We stack and dry boards for small sawmills and pallet shops, on their sites and with equipment we build ourselves. At most sites two people still build the packs by hand. I want an automatic board stacking gantry that takes boards as they come, closes four into a layer, lays two sticks across it and puts it on the pack. We'd build twelve a year. Our own fitters put them up and repair them with hand tools and a forklift truck, so they need spares from ordinary dealers.

Boards are 200 mm wide, 22 thick and 1.1 to 2.2 m long, and a layer weighs up to 25 kg. Sticks are 55 mm wide, sawn anywhere from 9 to 13 thick, mostly 800 long; some yards use 700 or 1000. The pack starts on a Euro pallet, or two side by side, with 80 mm bearers and the first sticks on top. It ends up to 1.6 m off the floor. I need a layer every 20 seconds, and enough sticks on board for a whole pack. Boards arrive from the rear, about 1.9 m up, off the customer's feeder. That rests on a bar of ours with its top at 1420 mm, puts 200 kg on it and can shove it with 500 N.

The bay is 7 m wide and 4.5 m deep, with 3.5 m of headroom, unheated and full of sawdust. Sites give us 400 V three-phase, of which we may use 4 kW, and air at 6 bar. Keep it under 1.5 tonnes so it goes on our trailer. Nothing may drop when power or air fails. We fence the sides and rear on site; the machine has to guard the front, where the truck takes the pack. Aim for €45,000 each, parts and labour.

# The design

**What should move: the pack or the layer?**

A pack that ends at 1.6 m holds about 42 layers of 32 mm above its first sticks at 234 mm. At 25 kg each that is 1,050 kg. A lift table under the pallet would have to carry all of it, and would need a pit so that the truck can still reach the pallet. If the pack stands still and each layer is brought down to it, I lift 25 kg. So two fork towers stand behind the pack. Belts on top of them bring the boards forward against stops, and a stopper holds back the fifth board. The forks rise under the layer, reach out over the pack, sink and draw back.

The sticks come from above while the forks hold the layer out. Two heads on a portal beam each carry a magazine. One head serving both places would have to cross the pack in every cycle, and two cost a second head and its drive, on the same rails and rack.

The longest cycle is the first layer. Two fork lifts of 1680 mm at 0.43 m/s take 7.8 s, two reaches of 910 mm at 0.35 m/s take 5.7 s with ramps, and lowering the heads and pushing the sticks takes 1.1 s. That is 14.6 s, or about 17 s with the other ramps and valve delays.

**Getting boards off a fork**

Each fork is a 12 mm plate of S355 on edge. It passes through a 24 mm slot between two tube cheeks, which hold the boards back as it withdraws. The blade tapers from 28 to 8 mm and runs 8 mm over the pack, so a board drops 16 mm at the tip, less than its own thickness. With half a layer, 123 N acts up to 600 mm ahead of the end of the 28 mm section, just before the first board tips off: 74 N m over 1,568 mm³ is 47 MPa.

Reach needs a soft start, or the boards slide. A rodless electric cylinder with a 150 W servo gives 271 N; stripping half a layer at a friction of 0.5 takes 61 N. The two servos run as one axis.

For the lift, air cylinders would not stop at every layer height, nor stay level with each other. I use a 32 x 32 ball screw and a 0.55 kW brake motor, which give 895 N. Carrier and fork are estimated at 31 kg; with a whole layer on one side that is 549 N. A screw this steep runs back under load, so the brake must hold it. I join them with steel spur gears, 46:69, because a belt there could break between brake and load. The brake sees 1.9 N m of its 5.

The left tower is fixed. The right one is set in 60 mm steps along two drilled tracks, 1440 mm in all, and a threaded rod draws it along.

**Sticks that are never the same thickness**

Each magazine is two upright channels over two ledges, filled from the top. At each end a blade 8 mm thick pushes out the lowest stick and holds up the rest. The gates are 14 mm high: 1 mm over the thickest stick, and too low for two of the thinnest. Rubber flaps keep the last stick in. The pile is 900 mm high, so it holds 69 sticks even at 13 mm. The front channel slides on a rail for sticks of 600 to 1276 mm and is locked by a star knob.

Head lift, pushers and stoppers only go from one end to the other. Here the cost aim decides: eight air cylinders need no drives of their own, where eight electric axes would. With 1000 mm sticks the lifted part comes to about 67 kg, or 660 N. A 50 mm cylinder pulls 891 N at 6 bar; a 40 mm one would pull only about 570 N. Check valves hold it when the air fails.

**Portal and travel**

The frame is welded from S235 hollow section. At twelve a year no casting pattern pays, and solid bar would break the mass limit. The posts are 80 x 80 x 4 and stand 4000 mm apart; braces lead to front legs 1230 mm ahead, because the heads hang forward. The beam is a ladder, with a 160 x 80 chord over an 80 x 80 one. The upper chord alone would sag about 2 mm under both heads at mid-span (2,296 N on 3900 mm, I = 6.0 x 10⁶ mm⁴).

Welding pulls tube out of true, so the rails and rack lie on flats that are milled afterwards. Shims between each carriage's halves take up the rest. One size 25 rail lies on top and one behind the lower chord. The upper one carries the weight, and together they resist the forward tilt.

A belt for each head would stretch over the full span. Instead both heads run on one rack, each with a 26-tooth pinion and a 0.37 kW gear motor: 349 N at 0.95 m/s. A full head of about 117 kg carries 53 J, and the end buffers take 100 J. Its switch trips 210 mm before the end; 0.1 s of brake delay and the braking itself use about 165 mm. A laser switch keeps the heads apart.

The infeed belts use the same gear motor, so one spare covers four places. The rest of the plate work is laser-cut and bent, which needs no tooling. Gear cases, bearing housings and nut brackets are milled aluminium, since their bores set the screw's line.

The feeder's bar stands on two 80 x 80 x 3 legs. Half of the 500 N shove, 1290 mm up, gives 15 MPa at the foot.

**Cables, building and service**

Cables climb the left post and reach the heads through two energy chains. An arched chain follows the sliding channel, and a small one follows each fork carrier. The stop buttons and light barriers cut torque on all drives, drop the brakes and dump the air, but the encoders stay powered.

The floor frame is anchored first, then the finished towers and the cabinet are screwed on. The side frames stand loose while the beam is lowered onto its rests and bolted; only then are they anchored. Rails, carriages, magazines and cables follow. Hatches in the tower panels give access for grease, and one screw tensions each infeed belt.

**Check against the brief**

- Layer in 20 s: about 17 s by calculation; to be timed.
- Layer of 25 kg: lift, reach and blade are strong enough. I estimate that the loaded tip sags up to about 7 mm of its 8 mm over the pack, just before the first board tips off, so that gap is to be tested. The 1 mm left is less than the sticks vary, so how much higher the forks must stop is to be worked out first; the drop allows under 6 mm.
- Boards of 1.1 to 2.2 m: met. The forks can stand 660 to 2100 mm apart, the right stick lies within 185 mm of the longest board's end, and the sensor posts stand 2175 mm either side of the middle. With the right one at 810 mm, it would block the way out for packs over about 1.65 m, and its top arm would cross in front of the pack, 1.93 m up, in the way of a taller mast. As placed, the arm ends 150 mm beyond the longest pack. Two pallets take 1600 of the 3920 mm between the front legs.
- Sticks: thicknesses met, and a full pack's worth fits. Lengths of 800 and 1000 mm are met, 700 mm is missed: with the forks fully out, these end 17 mm short of the front board's middle, and the next layer's board would tip there. For them the forks must stop about 50 mm earlier while the sticks fall, then run fully out before they sink, or the boards would meet an infeed motor's plate. All sticks fall some 20 to 40 mm onto the layer, so how true they lie is to be tested.
- Pack height: met, with about 150 mm to spare before the boards would meet an infeed motor's plate.
- Feeder: the bar's top is at 1420 mm and the belts run at 1912 mm, both met. The bar is strong enough, with about 96 of 235 MPa if weight and shove both act at mid-span, but it then sags 9 mm: can the feeders take that?
- Bay: met as placed, at 5.7 x 3.7 m and 3.11 m high with the right tower fully out, or 6.7 x 4.1 m with the sweep of the cabinet door. The room that the gate needs to open comes on top, and is to be worked out with it.
- Unheated, with sawdust: not shown. The cabinet has a gasket but no heater, and the air has no dryer; whether damp and frost call for them is still to be settled.
- Mass: estimated at 1,250 to 1,400 kg without the gate and the platform, which may take it past 1.5 tonnes; their mass must be added up as they are designed, and the machine weighed with both.
- Supply: 400 V and 6 bar met, provided the site's supply has a neutral for the 230 V servo drives and brakes: do all your sites have one? The motors add up to 2.9 kW at the shaft, which leaves 1.1 kW for losses and controls; the draw from the mains is to be calculated, then measured against 4 kW.
- Nothing drops: brakes hold the forks, check valves the heads; to be tested with full loads.
- Front guard: missed as placed. The beams stand 640 mm ahead of the fork tips and only about 180 mm ahead of the heads' arms, which move some 2 m up; ISO 13855 asks for 850 mm plus the distance that a person walks while the machine stops. They cross the whole front, from outside one portal leg to outside the other, and the site's fences have to join their posts. Set that far ahead of the arms, plus 0.4 m for the 0.25 s in which a head stops, the posts would take the depth to 4.8 m, and the bay has 4.5 m. A gate across the whole front, locked until everything stands still, must replace the beams; how it opens and its cost are to be worked out.
- Hand tools and a forklift: nothing is welded on site, and the heaviest lift is a tower with its carrier and fork, at an estimated 236 kg; to be tried on the first machine.
- Spares: met for guides, motors, cylinders and controls, which are catalogue parts. The ball screws need their ends machined to order, and the pinions and lift gears are made to our own drawings. No dealer has these ready to fit: will you keep a set on your own shelf?
- €45,000: not costed; parts and hours must be priced before the first order. Air on the two-position axes, shared motors and plain weldments serve it.

Some weak spots remain. Magazines are filled at 3.1 m, so the operator needs a platform. One with guard rails must come with the machine, for use only with the gate open; its height is to be worked out. At the longest setting the draw rod sticks out 1.3 m past the portal's right post at ankle height, so it must come off before the machine runs. Pulled straight out, it would reach 3.8 m right of the middle, which with the sweep of the cabinet door makes 7.2 m, and the bay has 7 m. So it runs over the floor frame, in a block that is open at the top. Once the tower is screwed down, the fitters screw the rod out of its lug, lift it from the block and take it out at a slant. The upper rail lies open to sawdust and relies on its wipers, so it still needs a cover. The inverters hold the lift screws at 810 rpm; at the motor's full speed they would turn at 933. A plain 32 mm bar pinned over 1824 mm would whip at about 1,160, and the thread lowers that to about 1,015 if its root is 28 mm. The trade allows 80% of the whip speed. The root is assumed and the margin is 2 rpm, so the maker's root size must be had before release, the speed cut if it is under 28 mm, and the screw has to be tested at its full 810 rpm.

**The open front holds up release**

The gate and the platform are not yet in the model that follows. No machine may run on a site until both are.

design.py (build123d, millimetres) builds the pieces and their assembly, and ends with product, the parts list, where each made piece names the folder of its shop programs. Its other words: bodies: what moves as one, the first standing still; joins: how the copies of a body hold; joints: a tree, each at 0 in the pose drawn; stops: copies that meet at the end of a range; loops: pins that close a linkage; couples: gears, screws, belts and cables; cables: drawn only; order: each copy with the way it comes from, and how far; show: about six seconds of the product at work; stands: false if it is held, hung or bolted down; mounted: what a wall, door or bench holds; beside: lies by the product; limbs: a latch, tab or flap that bends as part of its piece; yearly: how many are made in a year; spec: the ratings, loads, sizes and flows of such a product; drives: what moves each axis; tools: tool points with their payload. Part 1 of 6:

FILE: design.py
"""Board stacking gantry: a portal with two travelling stick heads, over two fork towers."""

import math
from collections import defaultdict, namedtuple
from contextlib import contextmanager

from build123d import *


# X runs along the beam, Y to the rear; the origin is on the floor midway between the main posts.
Tube = namedtuple("Tube", "w h wall")
Guide = namedtuple("Guide", "rail_w rail_h height block_w block_l across along screw sink_d sink")
Rail = namedtuple("Rail", "guide length")
Seat = namedtuple("Seat", "w h shoulder_w shoulder_h")
Spur = namedtuple("Spur", "module teeth backlash face hub length bore")
Bumper = namedtuple("Bumper", "d h thread stud")
Bearing = namedtuple("Bearing", "bore race outside width")
Pulley = namedtuple("Pulley", "teeth d width")

# Stock
PLATE, THIN_PLATE, THICK_PLATE, STRAP, SHEET, CAP = 10, 8, 12, 6, 2, 4
POST = Tube(80, 80, 4)
CHORD = Tube(80, 160, 4)
FLOOR_TUBE = Tube(80, 80, 3)
STAND_TUBE = Tube(60, 60, 3)
FRAME_TUBE = Tube(40, 60, 3)
ARM = Tube(40, 60, 5)  # a rail is screwed to it, so the wall holds one diameter of thread
UPRIGHT = Tube(50, 40, 4)
CHEEK = Tube(30, 140, 3)
SENSOR_POST = Tube(50, 50, 3)
SENSOR_ROD = Tube(25, 25, 2.5)
CORNER = 4  # corners of laser-cut plates
TIGHT, JOURNAL_TIGHT, LEAD_IN = 0.02, 0.01, 0.5  # seats in aluminium are N7, with a chamfer; journals that turn are k5
VENT = 5.5  # lets the air out of a tube that is welded shut
CLEAR = {3: 3.4, 4: 4.5, 5: 5.5, 6: 6.6, 8: 9, 10: 11, 12: 13.5, 16: 17.5, 22: 22.5}
PITCH = {3: 0.5, 4: 0.7, 5: 0.8, 6: 1, 8: 1.25, 10: 1.5, 12: 1.75, 16: 2}
RIVET_NUT = {4: (6, 10), 5: (7, 12), 6: (9, 14)}  # hole and length of the flush blind rivet nuts in thin tube
RIVET_NUT_NECK, CLINCH_HOLE, KEY_WAY_IN = 4, 5.4, 12  # the nut's plain neck; the hole for an M4 clinch nut; a hole that lets an M6 head through a tube
TAB, TAB_HOLE, LUG_TONGUE, LUG_REACH, LOOM_CLAMP = (25, 20), 15, 1.5, 24, (30, 12)  # weld tabs for earth wires, clamps and the door's rope

# Ball rail guides to ISO 12090, sizes 25 and 20, with a screw in every hole
HG25 = Guide(23, 22, 40, 48, 84, 35, 35, 6, 11, 9)
HG20 = Guide(20, 17.5, 30, 44, 77.5, 32, 36, 5, 9.5, 8.5)
BLOCK_THREAD, RAIL_PITCH = 7.5, 60
TRAVEL_RAIL = Rail(HG25, 3480)
HEAD_RAIL = Rail(HG20, 520)
LONG_RAIL = Rail(HG20, 1240)
TOWER_RAIL = Rail(HG20, 1880)
# Rails that work in pairs lie on flats, against a shoulder; a pair's flats are milled in one set-up after welding
SEAT, SMALL_SEAT = Seat(40, 12, 8.5, 3), Seat(25, 10, 5, 2)
SEAT_LENGTHS = 2  # the beam is longer than the mill's table: each of its flats is in two lengths, milled half by half
FACING, LAND = 2, 24  # a plate that carries four blocks is milled so deep, from its edges to so far past the blocks' middles

# Portal
SPAN, POST_HEIGHT = 4000, 2600
LEG_Y, LEG_HEIGHT = -1230, 810
BRACE_Z, BRACE_ANGLE = 2000, 49  # the brace's centre line where it leaves the post
FOOT, ANCHOR_PITCH = (110, 240), 180
CLAMP, CLAMP_BOLTS, SLEEVE = (150, 440), (112, 360), (20, 3)
BEAM_Z, CHORD_GAP, SPACER_PITCH = 2195, 70, 1180
BEAM_REST = (20, 50, 20)  # the beam stands on these while it is bolted
TRAY_Y, TRAY_Z, TRAY_SIDE, TRAY_LENGTH = (-34, 110), 2580, 25, 1940
TRAY_BRACKET, TRAY_BRACKETS, TRAY_SCREW_Y = (44, 110, 60, 5), (4, 500), 10  # leg, height, width, thickness
WEDGE, WEDGE_Z, WEDGE_TOP = (140, 40, 100), 2475, 20  # length, low end, high end; the flat on top
TRAVEL_BUFFER, RUN_OUT = Bumper(50, 50, 10, 10), 55  # takes 100 J; a full head has 50 J at full speed
BUFFER_PAD, BUFFER_AT = (50, 60), (-50, 2540)
# A head's leading switch meets the flag 210 before the end, and its brake needs 160; the trailing switch meets it 10 past the end
FLAG, FLAG_AHEAD, SENSOR_Z = (320, 30), 210, 2365
SENSOR_D, SENSOR_LENGTH, SENSOR_GAP, SENSOR_PITCH = 12, 60, 2.5, 1  # M12 x 1 switches
SENSOR_LUG, SENSOR_LUG_HOLE, LASER_OUT = (48, 30), 36, 22  # a laser switch stands out so far from its lug

BRACE_RUN = -LEG_Y - POST.h
BRACE_LENGTH = BRACE_RUN / math.cos(math.radians(BRACE_ANGLE))
CHORD_LENGTH = SPAN - POST.w - 2 * PLATE
BEAM_TOP = BEAM_Z + POST.h + CHORD_GAP + CHORD.h
BEAM_BACK = POST.w / 2
LOW_RAIL_Z = BEAM_Z + POST.h / 2

# Head travel: rack and pinion behind the beam
HEAD_X = {"left": -1030, "right": -40}
TRAVEL, TRAVEL_END = 2200, {"left": 1500, "right": 1190}  # with their run-out, the outer ends are as far as the chains reach
SHAFT_D, HUB_LENGTH, COLLAR_D, COLLAR = 20, 36, 25, 12
MODULE = 2.5
PINION, PINION_Z = Spur(MODULE, 26, 0.25, 25, 40, HUB_LENGTH, SHAFT_D), 2400
RACK, RACK_TEETH, RACK_SCREWS = 25, 424, (28, 120)
KEY, KEY_LENGTH, KEY_SEAT, KEY_WAY = 6, 20, 3.5, 2.8  # DIN 6885 A 6 x 6 x 20
END_WASHER, END_GAP, END_THREAD = (26, 3), 0.5, 14

PINION_R = MODULE * PINION.teeth / 2
RACK_HOLE = HG25.rail_w / 2  # from its back, which lies against the shoulder
RACK_PITCH = math.pi * MODULE
RAIL_SEAT, RACK_SEAT = TRAVEL_RAIL.length / SEAT_LENGTHS, math.prod(RACK_SCREWS) / SEAT_LENGTHS
RACK_BACK = PINION_Z + PINION_R + RACK - MODULE

# Motors of IEC frame 71, with spring brake and encoder under the fan cowl
MOTOR_D, STATOR_D, STATOR_LENGTH, SHIELD, FINS = 126, 106, 120, 15, 24
COWL_LENGTH, BRAKE, ENCODER = 100, (100, 42), (58, 40)  # brake and encoder
GEAR_FLANGE, GEAR_BOLTS, GEAR_SPIGOT = (190, 70, 12), (160, 40), 50
GEAR_CASE, GEAR_DROP = (100, 140, 95), 50
MOTOR_BOX, MOTOR_PLUG = (80, 42, 80), (22, 58)  # the plug: across, and out from the middle of the box
LIFT_FLANGE, LIFT_SPIGOT, LIFT_CIRCLE, SPIGOT_BORE = 120, 80, 100, 40  # IEC 60072 flange FT100 (B14)
LIFT_SHAFT, LIFT_KEY_LENGTH = (19, 40), 32  # IEC 60072 shaft of frame 80, with its shoulder level with the flange

# Head carriage; x is counted from its middle toward the other head
CARRIAGE_W, CARRIAGE_FRONT, CARRIAGE_GAP, BLOCK_PITCH = 260, -48, 5, 160
TOP_PLATE_BACK, REAR_PLATE_TOP, REAR_LIP, EDGE_SCREWS, EDGE_THREAD = 28, 2445, 6, (3, 100), 16
EDGE_HOLE, SHIMS = 9, 3  # wide holes and shims, picked at fitting, take up what welding has left between the two rails' blocks
HEAD_SENSORS, DISTANCE_Z = 220, 2325  # the left head's laser switch sees the right head's gear case
UPRIGHT_XS, UPRIGHT_TOP, HEAD_RAIL_Z = (-70, 85), 2910, 2440
HEAD_X_SPAN, HEAD_PLATE = (-100, 115), (-225, -46)  # the sides of head plate and lift plate; the head plate's front and rear
VALVE, VALVE_SCREWS, VALVE_AT = (30, 140, 45), 124, (-113, 2450)
CHAIN_HIGH, CHAIN_WIDE, CHAIN_PITCH, CHAIN_R, CHAIN_Y, CHAIN_END = 45, 55, 55, 122, 72, 50
CHAIN_LINKS = {"left": (6, 18), "right": (12, 12)}  # upper and lower run
CHAIN_SCREWS, CHAIN_ANCHORS = 24, (55, 465)  # where the right and the left chain are screwed to the tray, from the middle of the beam

CARRIAGE_Z = BEAM_Z - CARRIAGE_GAP - THICK_PLATE
TOP_BLOCK_Z = BEAM_TOP + SEAT.h + HG25.height
CARRIAGE_REAR = BEAM_BACK + SEAT.h + HG25.height
CARRIAGE_FACE = CARRIAGE_FRONT - THIN_PLATE
UPRIGHT_FACE = CARRIAGE_FACE - UPRIGHT.h - SMALL_SEAT.h
CHAIN_Z = TRAY_Z + SHEET + 0.5 + CHAIN_HIGH / 2 + CHAIN_R
CHAIN_TOP = CHAIN_Z + CHAIN_R + CHAIN_HIGH / 2

# Head lift: ISO 15552 cylinder, 50 bore
HEAD_STROKE, CYLINDER_Y = 250, -185
CYLINDER, CYLINDER_BOLTS, CYLINDER_BASE, ROD_OUT, ROD_THREAD = 64, 46.5, 106, 37, 32
LIFT_PLATE_TOP, HEAD_BLOCK_Z = 2690, (2500, 2620)
ROD_LUG = (60, 70)
ARM_RIB, ARM_RIB_X = (70, 20, 340), -44  # depth at foot and top, height: leads the arm's moment up to the blocks

LIFT_PLATE_BACK = UPRIGHT_FACE - HG20.height
LIFT_PLATE_FACE = LIFT_PLATE_BACK - THIN_PLATE
ROD_SHOULDER = UPRIGHT_TOP - CYLINDER_BASE - HEAD_STROKE - ROD_OUT

# Stick magazine
STICK = (55, 800, 10)
PILE = {"left": 3, "right": 8}  # sticks that lie on the lowest
MAGAZINE_Z, MAGAZINE_X, MAGAZINE_TOP = 2205, 85, 3110
CHANNEL, STICK_PLAY = (75, 50, 3), 3
SIGHT_HOLE, SIGHT_ZS = 6, (2710, 2970)  # in the front channel: they show how full it is
REAR_GUSSET_Y = -280
ARM_X, ARM_Z, ARM_LENGTH, ARM_FLAT = -20, 2292, 1430, 50
ARM_RAIL_Y = -950
GUSSET_TOP, GUSSET_LOW, ARM_PLAY = 2460, 2350, 3
SLIDER = (100, 2256, 2346)  # length, foot, top
KNOB_X, KNOB_Y, KNOB_GAP, SETTING_STOP = -10, 82, 6, (20, 20)
SETTING = (-476, 200)  # from stop to stop: sticks of 1276 down to 600
ARCH_HIGH, ARCH_WIDE, ARCH_LINKS, ARCH_LEGS, ARCH_X = 30, 40, 31, 2, -47  # the chain is 1330 long, and spans 1226 at the longest setting
ARCH_PIVOT, ARCH_PIVOT_Z, ARCH_SCREW_Z, ARCH_SCREWS, ARCH_FLANGE = 32, 2362, 2356, 18, 5  # the pivots stand out from the gussets
ARCH_KNEE, ARCH_BEND = 11, 75
LEDGE_T, LEDGE_W, LEDGE_OUT, LEDGE_UP = 5, 50, -90, 52
PUSH_STROKE, PUSH_Z, STICK_THROW = 80, 34, 25  # ISO 6432 cylinder, 25 bore; its axis over the ledge's underside; how far a stick flies on as it falls
PUSHER_T, PUSHER_R, PUSHER_W, PUSHER_X, PUSHER_UP, PUSHER_PLAY = 8, 12, 36, -55, 52, 0.2  # it is set down on the ledge before its nuts are tightened
GATE = 14  # under the channel, for sawn sticks of 9 to 13: 1 over the thickest, and 3 below the top of the thinnest that lies on the pusher
FLAP, FLAP_GAP, FLAP_Y = (36, 48, 4), 4, 28  # a rubber flap keeps the last stick in the gate; its foot over the ledge, its middle from the gusset
FLAP_STRIP, FLAP_SCREWS, FLAP_ROOT, FLAP_LIFT = 20, 20, 12, 60  # it bends so far below its screws, by so much under the thickest stick
NOSE_D, NOSE_LENGTH, NOSE_NUT = 22, 22, (27, 7)  # M22 x 1.5

STICK_Z = MAGAZINE_Z + LEDGE_T
CHANNEL_Z = STICK_Z + GATE
REAR_CHANNEL_Y = REAR_GUSSET_Y - STRAP
FRONT_CHANNEL_Y = REAR_CHANNEL_Y - STICK[1] - 2 * (CHANNEL[2] + STICK_PLAY + 1)
FLAP_SCREW_Z = STICK_Z + FLAP_GAP + FLAP[1] - FLAP_STRIP / 2
ARCH_Y, ARCH_R = (REAR_CHANNEL_Y + FRONT_CHANNEL_Y) / 2, (REAR_CHANNEL_Y - FRONT_CHANNEL_Y) / 2 - ARCH_PIVOT
ARCH_LINK = 2 * ARCH_R * math.sin(math.pi / 2 / ARCH_LINKS)
ARCH_Z = ARCH_PIVOT_Z + ARCH_LEGS * ARCH_LINK
ARM_OUT = ARM_X - ARM.w / 2
ARM_TOP = ARM_Z + ARM.h / 2 + STRAP
SLIDER_X = ARM_OUT - HG20.height - THIN_PLATE
MAGAZINE_OUT, MAGAZINE_IN = MAGAZINE_X - CHANNEL[0] / 2, MAGAZINE_X + CHANNEL[0] / 2
STICK_PUSH = MAGAZINE_OUT + PUSH_STROKE + STICK_THROW - MAGAZINE_X + STICK[0] / 2  # the pusher starts outside the channel, and ends 5 past the ledge

# Floor frame and infeed trestle
FLOOR_X, FLOOR_Y, FLOOR_FEET = (-1665, 1850), (-60, 1540), (-1450, -520, 1600)
TRESTLE_Z = 1340
PAD, PAD_SCREWS = (220, 60), (-80, 100)
TRACK_W, TRACK_HOLES, TRACK_END = 40, (28, 60), 20  # the right tower is set on two tracks, in steps of 60, for boards of 1000 to 2450
DRAW_D, DRAW_LENGTH, DRAW_Y, DRAW_Z = 16, 1950, 890, 108  # a threaded rod draws it along, over the side tube
DRAW_BLOCK, DRAW_LUG, DRAW_THREAD = (50, 36, 20), (40, (-60, 16), 25), 20  # the lug's foot and top are counted from the rod

FLOOR_TOP = PLATE + FLOOR_TUBE.h
TOE_Z = FLOOR_TOP + PLATE
CHEEK_Z = TOE_Z + PLATE
DRAW_X = FLOOR_X[1] - (FLOOR_TUBE.w + DRAW_BLOCK[2]) / 2

# Fork towers; x is counted outward from the fork
TOWER_X = {"left": -850, "right": -190}
CHEEK_Y, CHEEK_SLOT, CHEEK_TOP, CHEEK_TIE_Z = -175, 24, 1900, 190
BOARD_STOP = (45, 20)  # length and height on the outer cheek: the belts close the layer up against it
POST_Y, POST_PITCH = 50, 680
OUTER_TOP, INNER_TOP, INNER_FACE = 1905, 1860, -16
SOLE_Z, SOLE_X, SOLE_Y, SOLE_LOBE = 15, (-100, 135), (-15, 1495), (275, 190)  # the sole hangs between the floor tubes, from a toe and a heel plate
HEEL_BACK = 1580
RAIL_SCREW_PITCH, REAR_STRAP_W, KEY_HOLE = 570, 48, 11
PANEL, PANEL_Z, PANEL_SCREWS, PANEL_SCREW_IN = (670, 1440), 990, 660, 17
HATCH, HATCH_Z, HATCH_LAP = (220, 190), 1040, 20
POST_HEAD, POST_HEAD_Y, POST_HEAD_Z = (185, 145), -132, 1832
TOWER_VALVE_Z, TOWER_EARTH = 1220, (105, 250)

# Fork lift: ball screw 32 x 32, driven from below through spur gears, so that the motor's brake holds it by steel alone
FORK_Z, FORK_LIFT = 979, 1680  # the fork carrier stands at half its lift; at its lowest the blade is 8 over a pack's first sticks
LIFT_BLOCK_Z, LIFT_BLOCK_PITCH = -14, 80
SCREW_X, SCREW_Y, SCREW_D, LEAD = 80, 500, 32, 32
NUT_D, NUT_BORE, NUT_LENGTH, NUT_FLANGE, NUT_BOLTS = 58, 58.5, 82, (60, 92, 15), (37, 64)
BRACKET, BRACKET_Z, BRACKET_SCREWS, BRACKET_THREAD, NUT_THREAD = (69, 160, 36), -25, 96, 18, 20
B6205, HOUSING, HOUSING_SCREWS, HOUSING_SHOULDER = Bearing(25, 33.6, 52, 15), (66, 140, 22), 112, 44
HOUSING_LUG_W, HOUSING_LUG_Z, COUNTERBORE = 48, 1870, (11, 7)  # the housing is shimmed to suit the welded height; M6 heads are sunk
# At the motor's peak the gears' flanks bear 200 MPa, so they run unhardened
SCREW_GEAR, MOTOR_GEAR = Spur(2, 69, 0.15, 15, 33, 25, SHAFT_D), Spur(2, 46, 0.15, 16, 33, LIFT_SHAFT[1] + END_GAP, LIFT_SHAFT[0])
CASE_X, CASE_W, CASE_H, CASE_ROOF = (-80, 184), 164, 49, 22  # the gear case, packed with grease; x is counted from the screw
CASE_POCKETS, CASE_SCREWS, SPIGOT_PLAY = (150, 114), ((-68, 172), 100), 0.03
LIFT_BUFFER, LIFT_BUFFERS, BUFFER_THREAD = Bumper(30, 30, 8, 10), 128, 14  # a pair at each end, 10 past the range
# Two switches at each end look at the carrier's back: one meets it 110 before the end, and it leaves the other 4 past the end
LIMIT_PLATE, LIMIT_X, LIMIT_Y, SLOW_DOWN, OVERTRAVEL = (70, 110), 88, 125, 110, 4

# Fork reach: a rodless electric cylinder on each carrier
FORK_REACH, FORK_TIP, FORK_TAIL = 910, -225, 1250
BLADE_Z, FORK_ROOT, FORK_LUG = 103, 44, (60, 28)  # the blade's flat underside; the root's depth under that
BLADE, BLADE_H, BLADE_NECK = 785, (8, 28), (675, 825)  # the blade tapers to its tip, so that a board drops less than it is thick
FORK_BLOCK_Y, FORK_RAIL_Y, FORK_RAIL_Z = (1030, 1210), 675, 85
CARRIER_Y, CARRIER_Z, CARRIER_NOTCH = (15, 1300), (-80, BLADE_Z), (190, -38)  # the notch passes over the gear case
CARRIER_WINDOWS, CARRIER_RISE = ((190, 360), (980, 1170)), 800
RODLESS, RODLESS_Y, RODLESS_CAP, RODLESS_SCREWS, REACH_MOTOR = (1130, 42, 44), 640, 40, 24, (40, 120)
DRIVER_Y, DRIVER_Z, DRIVER_SCREWS = 1095, 42, 36
PACK_EYE_Z = 40  # a laser switch looks between the cheeks, and meets the top of the pack 55 before the fork is down
# The chain that takes the leads to the carrier hangs behind the middle post; the links are those of its fixed and its moving leg
LOOP_HIGH, LOOP_WIDE, LOOP_R, LOOP_LINKS, LOOP_X, LOOP_Z = 20, 30, 75, (13, 10), 66, 545  # its radius is the least that the servo's cable bears
LOOP_END, LOOP_SCREWS, LOOP_FLANGE, LOOP_PLATE = 33, 16, 4, ((50, 120), 24)  # an end bracket's screws lie so far from the last joint

TOWER_Z = SOLE_Z + PLATE
CARRIER_X = THICK_PLATE / 2 + HG20.height
CARRIER_BACK = CARRIER_X + THIN_PLATE
OUTER_FACE = CARRIER_BACK + HG20.height + SMALL_SEAT.h
OUTER_BACK = OUTER_FACE + FRAME_TUBE.w
CHEEK_OUT = CHEEK_SLOT / 2 + CHEEK.w
BAY = POST_PITCH - FRAME_TUBE.h
FORK_TOP = BLADE_Z + BLADE_H[1]
LIFT_CENTRES = SCREW_GEAR.module * (SCREW_GEAR.teeth + MOTOR_GEAR.teeth) / 2
CASE_TOP = TOWER_Z + CASE_H
GEAR_Z = CASE_TOP - B6205.width
LIMIT_PITCH = CARRIER_Z[1] - CARRIER_Z[0] - SLOW_DOWN - OVERTRAVEL
LIMIT_Z = [FORK_Z + edge + way * (FORK_LIFT / 2 - SLOW_DOWN - LIMIT_PITCH / 2) for edge, way in zip(CARRIER_Z, (-1, 1))]
LOOP_Y = POST_Y + POST_PITCH + FRAME_TUBE.h / 2 + THIN_PLATE + LOOP_HIGH / 2 + LOOP_R
LOOP_LINK = 2 * LOOP_R * math.sin(math.pi / 10)

# Infeed belts on top of the towers, AT10 x 32
FEED_Y, FEED_Z, FEED_PULLEY, FEED_BELT_W, FEED_BEAM_GAP = (CHEEK_Y, 1495), 1872, Pulley(24, 74.6, HUB_LENGTH), 32, (45, 55)
BELT_T, BELT_PITCH, BELT_TOOTH, BELT_PLAY, FLANGE_D = 2.5, 10, (7.3, 5, 2.5), 1, 78  # a tooth's root, tip and height; the flanges stay under the boards
WEAR_STRIP_H, WEAR_STRIP_SCREWS = 8, (4, 490)  # the upper run slides in its groove
WEAR_STRIP_SLOT = 12  # the rear screw holds the strip; the others are backed off a quarter turn, in slots that let it grow with heat
FEED_PLATE_BACK, IDLER_PLATE, IDLER_SLOT = 150, (100, 50), 20
TENSION_BLOCK, TENSION_THREAD, TENSION_LUG = ((-14, 36), 28), 28, (26, 28)
GUARD, GUARD_Y, GUARD_Z, GUARD_SCREWS = (1280, 175), 740, 1812, (3, 560)
B6004, IDLER_SHOULDER, SPACER_D = Bearing(20, 27, 42, 12), 37, 25
AXLE_COLLAR, AXLE_STUD, AXLE_RELIEF, AXLE_THREAD = (26, 2), (12, 39), (9.4, 4), 17
# A laser switch counts the boards in; after the fourth, an ISO 21287 stopper of 32 bore holds back the next, behind the fork's tail
STOPPER_X, STOPPER_Y, COUNTER_Y, COUNTER_OUT, STOPPER_LUG, STOPPER_LUG_Z = 99, 1300, 1235, 10, (72, (1215, 1325)), 1880
STOPPER, STOPPER_BOLTS, STOPPER_ROD, STOPPER_STROKE, STOPPER_PORTS = (47, 70), 32.5, (20, 25), 25, (15, (-12, -58))

FEED_BEAM_OUT = OUTER_BACK + FRAME_TUBE.w
FEED_BEAM_Y = (FEED_Y[0] + FEED_BEAM_GAP[0], FEED_Y[1] - FEED_BEAM_GAP[1])
IDLER_D = FEED_PULLEY.d - 2 * BELT_TOOTH[2]

# Cabinet
CABINET, CABINET_AT = (380, 1300, 1230), (-1910, 940, 490)
DOOR_DEEP, DOOR_GAP, SHELL_RETURN, DOOR_SWING = 23, 3, 30, 120
DOOR_TUBE, DOOR_FRAME_Y, DOOR_RIB_Z = Tube(20, 20, 2), 631, 155  # a frame and a rib stiffen the door
GASKET = (8, 6)  # on the frame; the shut door squeezes it to 4 against the shell's returns and sills
CABLE_SLOT, CABINET_SCREWS = (120, 500), (260, 900)
GLAND_D, GLAND_Y, ENTRY, ENTRY_D = 20, 330, (14, 34, 50), 12.2  # entries: pairs, their pitch along and across
LOOM_AT, DOOR_LOOM_AT, ROPE_Y, ROPE_X, ROPE_LOOP = (-100, 70), (560, 250), 330, -120, 265
EARTH_AT, DOOR_EARTH_AT = (0, 400), (480, 380)
BACKPLATE, BACKPLATE_SCREWS, BACK_RAIL = (1200, 1100), (1140, 860), Tube(25, 25, 2.5)
HINGE, HINGE_PAD, HINGE_PITCH = (70, 50, 6), (16, 45), 860
DISPLAY, DISPLAY_AT, DISPLAY_WINDOW = (150, 190, 8), (-80, 450), (120, 150)
# Controls on the door, in 22.5 holes: piece, to the rear of the middle, above the middle
DOOR_CONTROLS = (("Stop button", 260, 200), ("Isolator", 260, 110), ("Green button", -10, 230), ("Green button", -100, 230), ("Black button", -190, 230),
                 ("Key switch", -300, 230))
LOCKS, LOCK_SQUARE = ((-580, -300), (-580, 300)), 8
TONGUE, TONGUE_RAMP = (52, 24, 4), (9, 2.5, 25)  # the ramps draw the door onto its gasket: width, rise, start from the axis
# Gear on the backplate: width, height, depth
GEAR = {"Inverter": (72, 185, 140), "Controller": (260, 100, 75), "Power supply": (65, 125, 120), "Safety relay": (45, 100, 115), "Contactor": (45, 80, 90),
        "Breakers": (216, 90, 70), "Terminals": (600, 50, 45), "Servo drive": (72, 150, 130), "Drive breakers": (360, 90, 70), "Fuse block": (100, 70, 50)}
GEAR_AT = {"Inverter": [(-450 + 130 * k, -60) for k in range(6)], "Controller": [(-300, 330)], "Power supply": [(-60, 330)], "Safety relay": [(60, 330)],
           "Contactor": [(360, -60), (440, -60)], "Breakers": [(340, 330)], "Terminals": [(-150, -400)], "Servo drive": [(330, -380), (450, -380)],
           "Drive breakers": [(-150, 160)], "Fuse block": [(160, 330)]}
GEAR_LUG = 16
FIELD_BOX, FIELD_BOX_Z, FIELD_BOX_SCREWS, FIELD_BOX_LUG = (460, 270, 160), 340, 130, 130
AIR_UNIT, AIR_UNIT_X = (95, 140, 60), -2010

STAND_Z = CABINET_AT[2] - STAND_TUBE.h
STAND_X = (CABINET_AT[0] - CABINET[0] / 2, FLOOR_X[0])
STAND_Y = (CABINET_AT[1] - (CABINET[1] - STAND_TUBE.w) / 2, CABINET_AT[1] + (CABINET[1] - STAND_TUBE.w) / 2)

# Sensor posts; x is counted toward the other post
SENSOR_POST_X, SENSOR_POST_Y, SENSOR_POST_HEIGHT = {"left": -2175, "right": 2175}, -1745, 2000
BASE, BASE_ANCHORS, RIB = 250, 190, (90, 440, 10)
LUG, LUG_LENGTH, LUG_Z, ROD_X = 30, 125, (495, 1975), 122
TRUNKING, TRUNKING_Z, TRUNKING_SCREWS = (50, 40, 1490), 1220, (2, 1200)
BEAM_HEIGHTS, BARRIER, BARRIER_X, BARRIER_PLATE = (850, 1755), (62, 76, 26), 62, (105, 96, 4)
BARRIER_SCREWS, ROD_SCREWS, REFLECTOR = 58, 60, (40, 130, 8)
BEACON_D, BEACON_X, BEACON_Y, BEACON_FOOT, BEACON_SCREWS = 70, 10, -45, 42, 56
BUTTON_BOX, BUTTON_BOX_Z, BUTTON_BOX_TURN, BUTTON_PITCH, BOX_SCREWS = (80, 190, 32), 1215, 35, 42, 150
BOX_BRACKET, BOX_FLOOR, LID_SCREWS = (50, 100, 3), 9, (58, 168)
TOP_ARM, TOP_ARM_Z, HORN = (830, 150, 80, 30), (1930, 1975), (56, 80)  # inward and outward from the post, in front of the heads; height and foot at each end
SIGN = (100, 85)
STALK_D, STALK, STALK_Z, DROP_ROD_D, DROP_ROD, DROP_ROD_X = 16, 250, 2008, 12, 155, 195
PHOTOCELL_Z, PHOTOCELL_EYE, PHOTOCELL_TAIL = 1923, 21, 100  # its laser spot, 2 across, passes 11 over the infeed belts and meets the middle of a board's end

# The work
PALLET, PALLET_AT = (800, 1200, 144), (-470, -870)
BEARER, BEARER_X = (60, 1200, 80), (-842, -88)
BOARD, BOARD_X, PACK_BACK, BOARDS, LAYERS = (1010, 200, 22), -500, -255, 4, 6
PACK_STICK_X, PACK_STICK_Y = (-860, -65), -675

# Mid-lines of the bent sheet pieces
TRAY_LINE = [(TRAY_Y[0] + SHEET / 2, TRAY_SIDE), (TRAY_Y[0] + SHEET / 2, SHEET / 2), (TRAY_Y[1] - SHEET / 2, SHEET / 2), (TRAY_Y[1] - SHEET / 2, TRAY_SIDE)]
TRAY_BRACKET_LINE = [(TRAY_BRACKET[3] / 2, -TRAY_BRACKET[1]), (TRAY_BRACKET[3] / 2, -TRAY_BRACKET[3] / 2), (TRAY_BRACKET[0], -TRAY_BRACKET[3] / 2)]
CHANNEL_LINE = [(side * (CHANNEL[0] - CHANNEL[2]) / 2, y) for side, y in ((-1, CHANNEL[1]), (-1, CHANNEL[2] / 2), (1, CHANNEL[2] / 2), (1, CHANNEL[1]))]
LEDGE_LINE = [(LEDGE_T / 2, LEDGE_UP), (LEDGE_T / 2, LEDGE_T / 2), (MAGAZINE_IN - LEDGE_OUT, LEDGE_T / 2)]
PUSHER_FOOT = LEDGE_T + PUSHER_PLAY + PUSHER_T / 2
PUSHER_LINE = [(PUSHER_T / 2, PUSHER_UP), (PUSHER_T / 2, PUSHER_FOOT), (MAGAZINE_OUT - PUSHER_X, PUSHER_FOOT)]
SHELL_FRONT, SHELL_BACK, SHELL_SIDE = -CABINET[0] / 2 + DOOR_DEEP + DOOR_GAP + SHEET / 2, (CABINET[0] - SHEET) / 2, (CABINET[1] - SHEET) / 2
SHELL_LINE = [(SHELL_FRONT, SHELL_RETURN - SHELL_SIDE), (SHELL_FRONT, -SHELL_SIDE), (SHELL_BACK, -SHELL_SIDE), (SHELL_BACK, SHELL_SIDE),
              (SHELL_FRONT, SHELL_SIDE),
              (SHELL_FRONT, SHELL_SIDE - SHELL_RETURN)]
DOOR_LINE = [(DOOR_DEEP, -SHELL_SIDE), (SHEET / 2, -SHELL_SIDE), (SHEET / 2, SHELL_SIDE), (DOOR_DEEP, SHELL_SIDE)]
BOX_WING = (-math.sin(math.radians(BUTTON_BOX_TURN)), math.cos(math.radians(BUTTON_BOX_TURN)))
BOX_BRACKET_LINE = [(-BOX_BRACKET[2] / 2, -BOX_BRACKET[0]), (-BOX_BRACKET[2] / 2, 0),
                    (-BOX_BRACKET[2] / 2 + BOX_BRACKET[1] * BOX_WING[0], BOX_BRACKET[1] * BOX_WING[1])]
SHELL_HEIGHT, DOOR_HEIGHT = CABINET[2] - 2 * SHEET, CABINET[2] - 4 * SHEET


# ---------------------------------------------------------------- sketches and features


def row(count, pitch, middle=0):
    return [middle + pitch * (k - (count - 1) / 2) for k in range(count)]


def pair(pitch, middle=0):
    return row(2, pitch, middle)


def grid(xs, ys):
    return [(x, y) for x in xs for y in ys]


def block_holes(guide, x, y, upright=False):
    """The four screws of a guide block whose middle is at x, y."""
    wide, high = (guide.across, guide.along) if upright else (guide.along, guide.across)
    return grid(pair(wide, x), pair(high, y))


def rail_holes(rail, middle=0):
    return row(round(rail.length / RAIL_PITCH), RAIL_PITCH, middle)


def hollow(tube):
    """A cold-formed hollow section."""
    with BuildSketch() as section:
        RectangleRounded(tube.w, tube.h, 2 * tube.wall)
        RectangleRounded(tube.w - 2 * tube.wall, tube.h - 2 * tube.wall, tube.wall, mode=Mode.SUBTRACT)
    return section.sketch


def oblong(xs, ys, radius=0):
    """A rectangle from xs[0] to xs[1] and from ys[0] to ys[1]."""
    with BuildSketch() as face:
        with Locations((sum(xs) / 2, sum(ys) / 2)):
            size = (abs(xs[1] - xs[0]), abs(ys[1] - ys[0]))
            RectangleRounded(*size, radius) if radius else Rectangle(*size)
    return face.sketch


def centred(size, radius=0):
    return oblong(pair(size[0]), pair(size[1]), radius)


def disc(d, points=((0, 0),)):
    with BuildSketch() as face:
        with Locations(*points):
            Circle(d / 2)
    return face.sketch


def hexagon(across_flats):
    with BuildSketch() as face:
        RegularPolygon(across_flats / 2, 6, major_radius=False)
    return face.sketch


def outline(points, radius=0):
    """A polygon through points that run anticlockwise."""
    with BuildSketch() as face:
        Polygon(*points, align=None)
        if radius:
            fillet(face.vertices(), radius)
    return face.sketch


def bent(line, thickness, radius=None):
    """The section of a bent sheet about its mid-line; the inside radius is one thickness unless it is given."""
    with BuildSketch() as section:
        with BuildLine():
            FilletPolyline(*line, radius=(radius or thickness) + thickness / 2)
        trace(line_width=thickness)
    return section.sketch


def pad(sketch, start, end, plane=Plane.XY, mode=Mode.ADD):
    """Extrudes a sketch from one level over a plane to another."""
    extrude(plane.offset(start) * sketch, end - start, dir=plane.z_dir, mode=mode)


def pocket(sketch, start, end, plane=Plane.XY):
    pad(sketch, start, end, plane, Mode.SUBTRACT)


def holes(d, points, plane=Plane.XY, depth=None):
    with Locations(plane):
        with Locations(*points):
            Hole(d / 2, depth)


def wall_holes(d, points, tube, face):
    """Holes through one wall of a tube that lies along Z; points are (across, along)."""
    plane = {"+x": Plane.YZ.offset(tube.w / 2), "-x": Plane.YZ.offset(-tube.w / 2), "-y": Plane.XZ.offset(tube.h / 2), "+y": Plane.XZ.offset(-tube.h / 2)}[face]
    inward = tube.wall + 1 if face in ("-x", "+y") else -tube.wall - 1
    pocket(disc(d, points), min(0, inward), max(0, inward), plane)


def keyway(bore, length):
    """A hub's bore with its keyway toward +X."""
    pocket(disc(bore), 0, length)
    pocket(oblong((0, bore / 2 + KEY_WAY), pair(KEY)), 0, length)


def shaft_end(d, start, length, key_length=KEY_LENGTH):
    """A keyed shaft end from start along +Z, tapped for the end washer's screw."""
    pad(disc(d), start, start + length - END_GAP)
    pocket(oblong(pair(KEY), pair(key_length, start + length / 2), KEY / 2 - 0.1), d / 2 - KEY_SEAT, d, Plane.YZ)
    pocket(disc(6), start + length - END_GAP - END_THREAD, start + length)


def ring(bore, outside, length):
    with BuildPart() as part:
        extrude(disc(outside), length)
        holes(bore, [(0, 0)])
    return part.part


def length_of(tube, length):
    """A plain sawn length of tube."""
    with BuildPart() as part:
        extrude(hollow(tube), length)
    return part.part


def cap_for(tube):
    with BuildPart() as part:
        extrude(centred(tube, 2 * tube.wall), CAP)
    return part.part


def seat_for(guide, seat, length, screws):
    """A flat with a milled seat and a shoulder toward -X, tapped along the rail's middle."""
    shoulder = -guide.rail_w / 2
    edge = shoulder - seat.shoulder_w
    with BuildPart() as part:
        pad(oblong((edge, edge + seat.w), (0, seat.h + seat.shoulder_h)), *pair(length))
        pocket(oblong((shoulder, edge + seat.w), (seat.h, seat.h + seat.shoulder_h)), *pair(length))
        holes(guide.screw, grid([0], screws), Plane.XZ)
    return part.part


def spur_gear(gear):
    """20 degree involute teeth above a hub; a tooth and the keyway point along +X."""
    pitch_r = gear.module * gear.teeth / 2
    base, tip, root = pitch_r * math.cos(math.radians(20)), pitch_r + gear.module, pitch_r - 1.25 * gear.module
    foot, hub = max(base, root), gear.length - gear.face

    def involute(r):
        return math.tan(math.acos(base / r)) - math.acos(base / r)

    def flank(r, side):
        half = (math.pi * gear.module / 2 - gear.backlash) / (2 * pitch_r) + involute(pitch_r) - involute(max(r, foot))
        return (r * math.cos(half), side * r * math.sin(half))

    with BuildSketch() as tooth:
        with BuildLine():
            for side in (-1, 1):
                Line(flank(root - 1, side), flank(foot, side))
                ThreePointArc(flank(foot, side), flank(pitch_r, side), flank(tip, side))
            ThreePointArc(flank(tip, -1), (tip, 0), flank(tip, 1))
            Line(flank(root - 1, -1), flank(root - 1, 1))
        make_face()
    with BuildPart() as part:
        extrude(disc(gear.hub), hub)
        with BuildSketch(Plane.XY.offset(hub)):
            Circle(root)
            with PolarLocations(0, gear.teeth):
                add(tooth.sketch)
        extrude(amount=gear.face)
        holes(gear.bore, [(0, 0)])
        chamfer(part.edges().group_by(Axis.Z)[0].sort_by(SortBy.LENGTH)[0], LEAD_IN)
        keyway(gear.bore, gear.length)
    return part.part


# ---------------------------------------------------------------- portal


def make_foot():
    with BuildPart() as foot:
        extrude(centred(FOOT, 2 * CORNER), PLATE)
        holes(CLEAR[12], grid([0], row(3, ANCHOR_PITCH / 2)))  # two anchors, and a drain for the post
    return foot.part


def make_main_post():
    return length_of(POST, POST_HEIGHT - PLATE - CAP)


def make_front_leg():
    return length_of(POST, LEG_HEIGHT - PLATE - CAP)


def make_post_cap():
    return cap_for(POST)


def make_brace():
    slant = Vector(math.tan(math.radians(BRACE_ANGLE)), 0, 1)
    section = Tube(CHORD.h, CHORD.w, CHORD.wall)
    with BuildPart() as brace:
        pad(hollow(section), -CHORD.h, BRACE_LENGTH + CHORD.h)
        split(bisect_by=Plane((0, 0, 0), z_dir=slant), keep=Keep.TOP)
        split(bisect_by=Plane((0, 0, BRACE_LENGTH), z_dir=slant), keep=Keep.BOTTOM)
        wall_holes(VENT, [(0, BRACE_LENGTH - CHORD.h)], section, "-x")
    return brace.part


def make_clamp_plate():
    with BuildPart() as plate:
        extrude(centred(CLAMP, CORNER), PLATE)
        holes(CLEAR[12], grid(pair(CLAMP_BOLTS[0]), pair(CLAMP_BOLTS[1])))
    return plate.part


def make_clamp_sleeve():
    """Keeps the bolts from bowing the plates round the post."""
    return ring(SLEEVE[0] - 2 * SLEEVE[1], SLEEVE[0], POST.w)


def make_beam_rest():
    with BuildPart() as rest:
        extrude(centred(BEAM_REST), BEAM_REST[2])
    return rest.part


def make_weld_tab():
    """Masked when the frame is painted, so that an earth lug lies on bare steel."""
    with BuildPart() as tab:
        extrude(oblong((0, TAB[0]), pair(TAB[1])), STRAP)
        holes(6, [(TAB_HOLE, 0)])
    return tab.part


def make_upper_chord():
    with BuildPart() as chord:
        extrude(hollow(CHORD), CHORD_LENGTH)
        wall_holes(VENT, grid([0], row(3, SPACER_PITCH, CHORD_LENGTH / 2) + [POST.w]), CHORD, "-y")
    return chord.part


def make_lower_chord():
    with BuildPart() as chord:
        extrude(hollow(POST), CHORD_LENGTH)
        wall_holes(VENT, [(0, POST.w)], POST, "+y")
    return chord.part


def make_chord_spacer():
    return length_of(POST, CHORD_GAP)


def make_rail_seat():
    return seat_for(HG25, SEAT, RAIL_SEAT, rail_holes(Rail(HG25, RAIL_SEAT)))


def make_rack_seat():
    return seat_for(HG25, SEAT, RACK_SEAT, row(RACK_SCREWS[0] // SEAT_LENGTHS, RACK_SCREWS[1]))


def make_chain_tray():
    with BuildPart() as tray:
        extrude(bent(TRAY_LINE, SHEET), TRAY_LENGTH, dir=(0, 0, 1))
        holes(CLEAR[5], grid([TRAY_SCREW_Y], row(*TRAY_BRACKETS, TRAY_LENGTH / 2)), Plane.XZ)
        holes(CLEAR[6], grid(pair(CHAIN_SCREWS, CHAIN_Y), [*CHAIN_ANCHORS, *(TRAY_LENGTH - x for x in CHAIN_ANCHORS)]), Plane.XZ)
    return tray.part


def make_tray_bracket():
    with BuildPart() as bracket:
        pad(bent(TRAY_BRACKET_LINE, TRAY_BRACKET[3]), *pair(TRAY_BRACKET[2]))
        holes(5, [(BEAM_BACK + TRAY_BRACKET[3] - TRAY_SCREW_Y, 0)], Plane.XZ)
    return bracket.part


def make_stop_wedge():
    length, low, high = WEDGE
    with BuildPart() as wedge:
        extrude(outline([(0, 0), (length, 0), (length, low), (WEDGE_TOP, high), (0, high)]), THICK_PLATE)
    return wedge.part


def make_buffer_pad():
    """Carries a travel buffer, or meets one with its whole face."""
    with BuildPart() as plate:
        extrude(centred(BUFFER_PAD, CORNER), THICK_PLATE)
        holes(TRAVEL_BUFFER.thread, [(0, 0)])
    return plate.part


def make_home_flag():
    with BuildPart() as flag:
        extrude(centred(FLAG, CORNER), PLATE)
    return flag.part


# ---------------------------------------------------------------- head carriage


def make_carriage_front():
    with BuildPart() as plate:
        extrude(oblong(pair(CARRIAGE_W), (0, TOP_BLOCK_Z + PLATE - CARRIAGE_Z), CORNER), THIN_PLATE)
        holes(4, grid([VALVE_AT[0]], pair(VALVE_SCREWS, VALVE_AT[1] - CARRIAGE_Z)))
    return plate.part


def make_carriage_top():
    with BuildPart() as plate:
        extrude(oblong(pair(CARRIAGE_W), (CARRIAGE_FRONT, TOP_PLATE_BACK)), PLATE)
        holes(CLEAR[6], [hole for x in pair(BLOCK_PITCH) for hole in block_holes(HG25, x, 0)])
    return plate.part


def make_carriage_bottom():
    with BuildPart() as plate:
        extrude(oblong(pair(CARRIAGE_W), (CARRIAGE_FRONT, CARRIAGE_REAR - SHIMS)), THICK_PLATE)
        holes(6, grid(row(*EDGE_SCREWS), [THICK_PLATE / 2]), Plane.XZ.offset(SHIMS - CARRIAGE_REAR), EDGE_THREAD)
    return plate.part


def make_carriage_rear():
    with BuildPart() as plate:
        extrude(oblong(pair(CARRIAGE_W), (-REAR_LIP, REAR_PLATE_TOP - CARRIAGE_Z), CORNER), PLATE)
        holes(EDGE_HOLE, grid(row(*EDGE_SCREWS), [THICK_PLATE / 2]))
        holes(CLEAR[6], [hole for x in pair(BLOCK_PITCH) for hole in block_holes(HG25, x, LOW_RAIL_Z - CARRIAGE_Z)])
        holes(GEAR_SPIGOT + 0.3, [(0, PINION_Z - CARRIAGE_Z)])
        holes(8, grid(pair(GEAR_BOLTS[0]), pair(GEAR_BOLTS[1], PINION_Z - CARRIAGE_Z)))
        holes(SENSOR_D, grid(pair(HEAD_SENSORS), [SENSOR_Z - CARRIAGE_Z]))
    return plate.part


def make_sensor_lug():
    with BuildPart() as lug:
        extrude(oblong((0, SENSOR_LUG[0]), pair(SENSOR_LUG[1])), THIN_PLATE)
        holes(SENSOR_D, [(SENSOR_LUG_HOLE, 0)])
    return lug.part


def make_carriage_upright():
    return length_of(UPRIGHT, UPRIGHT_TOP - CARRIAGE_Z)


def make_head_seat():
    return seat_for(HG20, SMALL_SEAT, HEAD_RAIL.length, rail_holes(HEAD_RAIL))


def make_head_plate():
    """The lift cylinder hangs from it: ISO 15552, four M8 on 46.5."""
    (outer, inner), (front, rear) = HEAD_X_SPAN, HEAD_PLATE
    nose = CYLINDER / 2 + THIN_PLATE
    with BuildPart() as plate:
        extrude(outline([(-nose, front), (nose, front), (inner, UPRIGHT_FACE - PLATE), (inner, rear), (outer, rear),
                         (outer, UPRIGHT_FACE - PLATE)], CORNER), PLATE)
        holes(CLEAR[8], grid(pair(CYLINDER_BOLTS), pair(CYLINDER_BOLTS, CYLINDER_Y)))
    return plate.part


def make_chain_arm():
    with BuildPart() as arm:
        extrude(oblong(pair(UPRIGHT.w), (CARRIAGE_FACE, CHAIN_Y + CHAIN_WIDE / 2)), STRAP)
        holes(CLEAR[6], grid([0], pair(CHAIN_SCREWS, CHAIN_Y)))
    return arm.part


def make_pinion():
    return spur_gear(PINION)


def make_end_washer():
    return ring(CLEAR[6], *END_WASHER)


# ---------------------------------------------------------------- stick magazine


HEAD_BLOCK_HOLES = [hole for x, z in grid(UPRIGHT_XS, HEAD_BLOCK_Z) for hole in block_holes(HG20, x, z, upright=True)]
LANDS = [(HEAD_X_SPAN[0], UPRIGHT_XS[0] + LAND), (UPRIGHT_XS[1] - LAND, HEAD_X_SPAN[1])]
HOLDING_HOLES = grid([sum(UPRIGHT_XS) / 2], (PLATE * 3, LIFT_PLATE_TOP - MAGAZINE_Z - PLATE * 3))


def make_lift_plate():
    """Two lands for the blocks are milled in its back after welding; two holes between them hold it on the mill"""
    span = (0, LIFT_PLATE_TOP - MAGAZINE_Z)
    with BuildPart() as plate:
        pad(oblong(HEAD_X_SPAN, span, CORNER), -FACING, THIN_PLATE)
        for land in LANDS:
            pocket(oblong(land, span), -FACING, 0)
        holes(CLEAR[5], [(x, z - MAGAZINE_Z) for x, z in HEAD_BLOCK_HOLES])
        holes(CLEAR[6], HOLDING_HOLES)
    return plate.part


def make_rod_lug():
    with BuildPart() as lug:
        extrude(oblong(pair(ROD_LUG[0]), (-ROD_LUG[1], 0)), THICK_PLATE)
        pocket(oblong(pair(CLEAR[16]), (-ROD_LUG[1], CYLINDER_Y - LIFT_PLATE_FACE)), 0, THICK_PLATE)
        holes(CLEAR[16], [(0, CYLINDER_Y - LIFT_PLATE_FACE)])
    return lug.part


def make_magazine_web():
    with BuildPart() as web:
        extrude(oblong((REAR_GUSSET_Y - LIFT_PLATE_FACE, 0), (0, GUSSET_TOP - MAGAZINE_Z)), THIN_PLATE)
    return web.part


def make_arm_rib():
    foot, top, height = ARM_RIB
    with BuildPart() as rib:
        extrude(outline([(-foot, 0), (0, 0), (0, height), (-top, height), (-foot, height / 3)]), THIN_PLATE)
    return rib.part


def make_setting_stop():
    with BuildPart() as stop:
        extrude(centred(SETTING_STOP), THICK_PLATE)
    return stop.part


def make_arm():
    with BuildPart() as arm:
        extrude(hollow(ARM), ARM_LENGTH)
        wall_holes(HG20.screw, grid([0], rail_holes(LONG_RAIL, LIFT_PLATE_FACE - ARM_RAIL_Y)), ARM, "-x")
    return arm.part


def make_arm_flat():
    """Roofs the rail against sawdust; the star knob bears on it."""
    with BuildPart() as flat:
        extrude(oblong((-ARM_FLAT, 0), (0, STRAP)), ARM_LENGTH)
    return flat.part


def make_arm_cap():
    with BuildPart() as cap:
        extrude(centred(ARM, 2 * ARM.wall), THIN_PLATE)
        holes(8, [(0, 0)])
    return cap.part


def make_arm_stop():
    with BuildPart() as stop:
        extrude(oblong((-ARM.w - STRAP, ARM.w / 2 + STRAP), (-ARM.h / 2, ARM.h / 2 + STRAP), CORNER), STRAP)
        holes(CLEAR[8], [(0, 0)])
    return stop.part


def make_gusset():
    """Backs a stick channel and its ledge; the arm and its rail pass through the window."""
    low, top = GUSSET_LOW - MAGAZINE_Z, GUSSET_TOP - MAGAZINE_Z
    window = oblong((ARM_OUT - HG20.rail_h - 2 * ARM_PLAY, ARM_X + ARM.w / 2 + ARM_PLAY),
                    (ARM_Z - ARM.h / 2 - ARM_PLAY - MAGAZINE_Z, ARM_TOP + ARM_PLAY - MAGAZINE_Z), ARM_PLAY)
    with BuildPart() as gusset:
        extrude(outline([(SLIDER_X, 0), (MAGAZINE_IN, 0), (MAGAZINE_IN, top), (MAGAZINE_IN - CHANNEL[0], top), (SLIDER_X, low)]), STRAP)
        pocket(window, 0, STRAP)
        holes(5, grid(pair(ARCH_SCREWS, ARCH_X), [ARCH_SCREW_Z - MAGAZINE_Z]))
    return gusset.part


def channel_with(d, web_holes):
    """A channel with holes in its web; both flanges are tapped for the gate flap, so that it serves either hand."""
    with BuildPart() as channel:
        extrude(bent(CHANNEL_LINE, CHANNEL[2]), MAGAZINE_TOP - CHANNEL_Z, dir=(0, 0, 1))
        holes(d, [(x - MAGAZINE_X, z - CHANNEL_Z) for x, z in web_holes], Plane.XZ)
        holes(4, grid(pair(FLAP_SCREWS, FLAP_Y), [FLAP_SCREW_Z - CHANNEL_Z]), Plane.YZ)
    return channel.part


def make_stick_channel():
    return channel_with(SIGHT_HOLE, grid([MAGAZINE_X], SIGHT_ZS))


def make_rear_channel():
    """Its holes let a straight driver and its screws through to the lift plate"""
    return channel_with(KEY_HOLE, [(x, z) for x, z in HEAD_BLOCK_HOLES if x > MAGAZINE_OUT])


def make_gate_flap():
    width, height, thickness = FLAP
    with BuildPart() as flap:
        extrude(oblong(pair(width), (FLAP_STRIP / 2 - height, FLAP_STRIP / 2), CORNER), thickness)
        holes(CLEAR[4], grid(pair(FLAP_SCREWS), [0]))
    return flap.part


def make_flap_strip():
    """One sets the flap beyond the pusher's reach, and one clamps it."""
    with BuildPart() as strip:
        extrude(centred((FLAP[0], FLAP_STRIP), CORNER), STRAP)
        holes(CLEAR[4], grid(pair(FLAP_SCREWS), [0]))
    return strip.part


def make_ledge():
    """The sticks lie on it; its upstand takes the nose of an ISO 6432 cylinder, M22 x 1.5."""
    with BuildPart() as ledge:
        pad(bent(LEDGE_LINE, LEDGE_T), *pair(LEDGE_W))
        holes(CLEAR[NOSE_D], [(PUSH_Z, 0)], Plane.YZ)
    return ledge.part


def make_pusher():
    """Thinner than a stick: it pushes out the lowest, and holds up the rest. It slides on the ledge, which bears the pile and keeps it from turning."""
    with BuildPart() as pusher:
        pad(bent(PUSHER_LINE, PUSHER_T, PUSHER_R), *pair(PUSHER_W))
        holes(CLEAR[10], [(PUSH_Z, 0)], Plane.YZ)
    return pusher.part


def make_slider():
    length, foot, top = SLIDER
    with BuildPart() as slider:
        extrude(oblong((0, length), (0, top - foot)), THIN_PLATE)
        holes(CLEAR[5], block_holes(HG20, length / 2, ARM_Z - foot))
    return slider.part


def make_knob_lug():
    with BuildPart() as lug:
        extrude(oblong((SLIDER_X + THIN_PLATE, STRAP), (0, SLIDER[0])), PLATE)
        holes(8, [(KNOB_X, KNOB_Y)])
    return lug.part


# ---------------------------------------------------------------- floor frame


def make_long_tube():
    with BuildPart() as tube:
        extrude(hollow(FLOOR_TUBE), FLOOR_X[1] - FLOOR_X[0] - 2 * CAP)
        wall_holes(VENT, [(0, 4 * FLOOR_TUBE.w)], FLOOR_TUBE, "-y")
    return tube.part

def make_side_tube():
    with BuildPart() as tube:
        extrude(hollow(FLOOR_TUBE), FLOOR_Y[1] - FLOOR_Y[0] - FLOOR_TUBE.w)
        wall_holes(VENT, [(0, 4 * FLOOR_TUBE.w)], FLOOR_TUBE, "-y")
    return tube.part


def make_floor_tube_cap():
    return cap_for(FLOOR_TUBE)


def make_trestle_leg():
    with BuildPart() as leg:
        extrude(hollow(FLOOR_TUBE), TRESTLE_Z - FLOOR_TOP)
        wall_holes(VENT, [(0, FLOOR_TUBE.w)], FLOOR_TUBE, "+y")
    return leg.part


def make_tower_pad():
    with BuildPart() as plate:
        extrude(centred(PAD, CORNER), PLATE)
        holes(8, grid(pair(PAD_SCREWS[1] - PAD_SCREWS[0]), [0]))
    return plate.part


def make_tower_track():
    count, pitch = TRACK_HOLES
    with BuildPart() as track:
        pad(oblong(pair(TRACK_W), (0, PLATE)), -TRACK_END, (count - 1) * pitch + TRACK_END)
        holes(8, [(0, k * pitch) for k in range(count)], Plane.XZ)
    return track.part


def make_draw_block():
    """Open at the top, so that the rod lifts out."""
    width, height, thickness = DRAW_BLOCK
    axis = DRAW_Z - FLOOR_TOP
    with BuildPart() as block:
        extrude(oblong(pair(width), (0, height)), thickness)
        holes(CLEAR[DRAW_D], [(0, axis)])
        pocket(oblong(pair(CLEAR[DRAW_D]), (axis, height)), 0, thickness)
    return block.part


def make_draw_lug():
    with BuildPart() as lug:
        extrude(oblong(pair(DRAW_LUG[0]), DRAW_LUG[1]), DRAW_LUG[2])
        holes(DRAW_D, [(0, 0)])
    return lug.part


# ---------------------------------------------------------------- fork tower

LIFT_MOTOR_X = SCREW_X + LIFT_CENTRES
LIFT_BOLTS = grid(pair(LIFT_CIRCLE / math.sqrt(2)), pair(LIFT_CIRCLE / math.sqrt(2)))
MOTOR_HOLES = [(LIFT_CENTRES + x, y) for x, y in LIFT_BOLTS]
CASE_HOLES = grid(CASE_SCREWS[0], pair(CASE_SCREWS[1]))
POST_YS = [POST_Y + k * POST_PITCH for k in range(3)]
BAY_YS = [POST_Y + (k + 0.5) * POST_PITCH for k in range(2)]
INNER_X = INNER_FACE - FRAME_TUBE.w / 2
RAIL_SCREW_YS = [y for bay in BAY_YS for y in pair(RAIL_SCREW_PITCH, bay)]
BRACKET_X = CARRIER_BACK - SCREW_X
CROSS_TIE_Y = FEED_BEAM_Y[0] + FRAME_TUBE.h
POST_HOLES = grid(pair(2 * PANEL_SCREW_IN), row(3, PANEL_SCREWS, PANEL_Z - TOWER_Z))
RODLESS_HOLES = grid(pair(RODLESS[0] - RODLESS_CAP), pair(RODLESS_SCREWS))
LIFT_BLOCK_HOLES = [hole for y, z in grid(POST_YS[:2], pair(LIFT_BLOCK_PITCH, LIFT_BLOCK_Z)) for hole in block_holes(HG20, y, z, upright=True)]
STOPPER_HOLES = grid(pair(STOPPER_BOLTS), pair(STOPPER_BOLTS))


def make_sole():
    (inner, outer), (front, back), lobe = SOLE_X, SOLE_Y, pair(SOLE_LOBE[1], SCREW_Y)
    with BuildPart() as sole:
        extrude(outline([(inner, front), (outer, front), (outer, lobe[0]), (SOLE_LOBE[0], lobe[0]), (SOLE_LOBE[0], lobe[1]), (outer, lobe[1]),
                         (outer, back), (inner, back)], CORNER), PLATE)
        holes(6, grid([INNER_X], RAIL_SCREW_YS))
        holes(8, [(SCREW_X + x, SCREW_Y + y) for x, y in CASE_HOLES])
    return sole.part


def make_sole_riser():
    with BuildPart() as riser:
        extrude(oblong(SOLE_X, (TOWER_Z, TOE_Z)), PLATE)
    return riser.part


def tower_shoe(ys, tube_y):
    """A plate by which the tower is screwed to a floor tube."""
    with BuildPart() as plate:
        extrude(oblong(SOLE_X, ys, CORNER), PLATE)
        holes(CLEAR[10], grid(PAD_SCREWS, [tube_y]))
    return plate.part


def make_toe_plate():
    return tower_shoe((CHEEK_Y - CHEEK.h / 2, SOLE_Y[0] + PLATE), FLOOR_Y[0])


def make_heel_plate():
    return tower_shoe((SOLE_Y[1] - PLATE, HEEL_BACK), FLOOR_Y[1])


def make_outer_post():
    with BuildPart() as post:
        extrude(hollow(FRAME_TUBE), OUTER_TOP - CAP - TOWER_Z)
        wall_holes(RIVET_NUT[5][0], POST_HOLES, FRAME_TUBE, "+x")
    return post.part


def make_tower_seat():
    return seat_for(HG20, SMALL_SEAT, TOWER_RAIL.length, rail_holes(TOWER_RAIL))


def make_inner_post():
    with BuildPart() as post:
        extrude(hollow(FRAME_TUBE), INNER_TOP - CAP - TOWER_Z)
        wall_holes(RIVET_NUT[5][0], POST_HOLES, FRAME_TUBE, "-x")
    return post.part


def make_limit_plate():
    with BuildPart() as plate:
        extrude(oblong((0, LIMIT_PLATE[0]), pair(LIMIT_PLATE[1])), THIN_PLATE)
        holes(SENSOR_D, grid([LIMIT_Y - POST_Y - FRAME_TUBE.h / 2], pair(LIMIT_PITCH)))
    return plate.part


def loop_plate(xs):
    """Takes an end of the carrier's chain."""
    with BuildPart() as plate:
        extrude(oblong(xs, pair(LOOP_PLATE[1])), THIN_PLATE)
        holes(5, grid(pair(LOOP_SCREWS, LOOP_X), [0]))
    return plate.part


def make_chain_plate():
    return loop_plate(LOOP_PLATE[0])


def make_chain_lug():
    return loop_plate((CARRIER_BACK, LOOP_X + LOOP_WIDE / 2))


def make_tower_cap():
    return cap_for(FRAME_TUBE)


def make_frame_rail():
    with BuildPart() as rail:
        extrude(hollow(FRAME_TUBE), BAY)
        for d, face in ((CLEAR[6], "+y"), (KEY_WAY_IN, "-y")):
            wall_holes(d, grid([0], pair(RAIL_SCREW_PITCH, BAY / 2)), FRAME_TUBE, face)
    return rail.part


def make_cheek():
    """Half of a red post: the fork passes between two cheeks, which strip the layer off it."""
    with BuildPart() as cheek:
        extrude(hollow(CHEEK), CHEEK_TOP - CAP - CHEEK_Z)
        wall_holes(RIVET_NUT[4][0], grid([0], pair(VALVE_SCREWS, TOWER_VALVE_Z - CHEEK_Z)), CHEEK, "+y")
        holes(KEY_HOLE, [(0, FEED_Z - CHEEK_Z)], Plane.YZ)  # lets a key through to the pulley's screw
    return cheek.part


def make_cheek_cap():
    return cap_for(CHEEK)


def make_board_stop():
    with BuildPart() as stop:
        extrude(oblong(pair(CHEEK.w), (0, BOARD_STOP[1])), BOARD_STOP[0])
    return stop.part


def make_cheek_tie():
    return length_of(FRAME_TUBE, POST_Y - FRAME_TUBE.h / 2 - CHEEK_Y - CHEEK.h / 2)
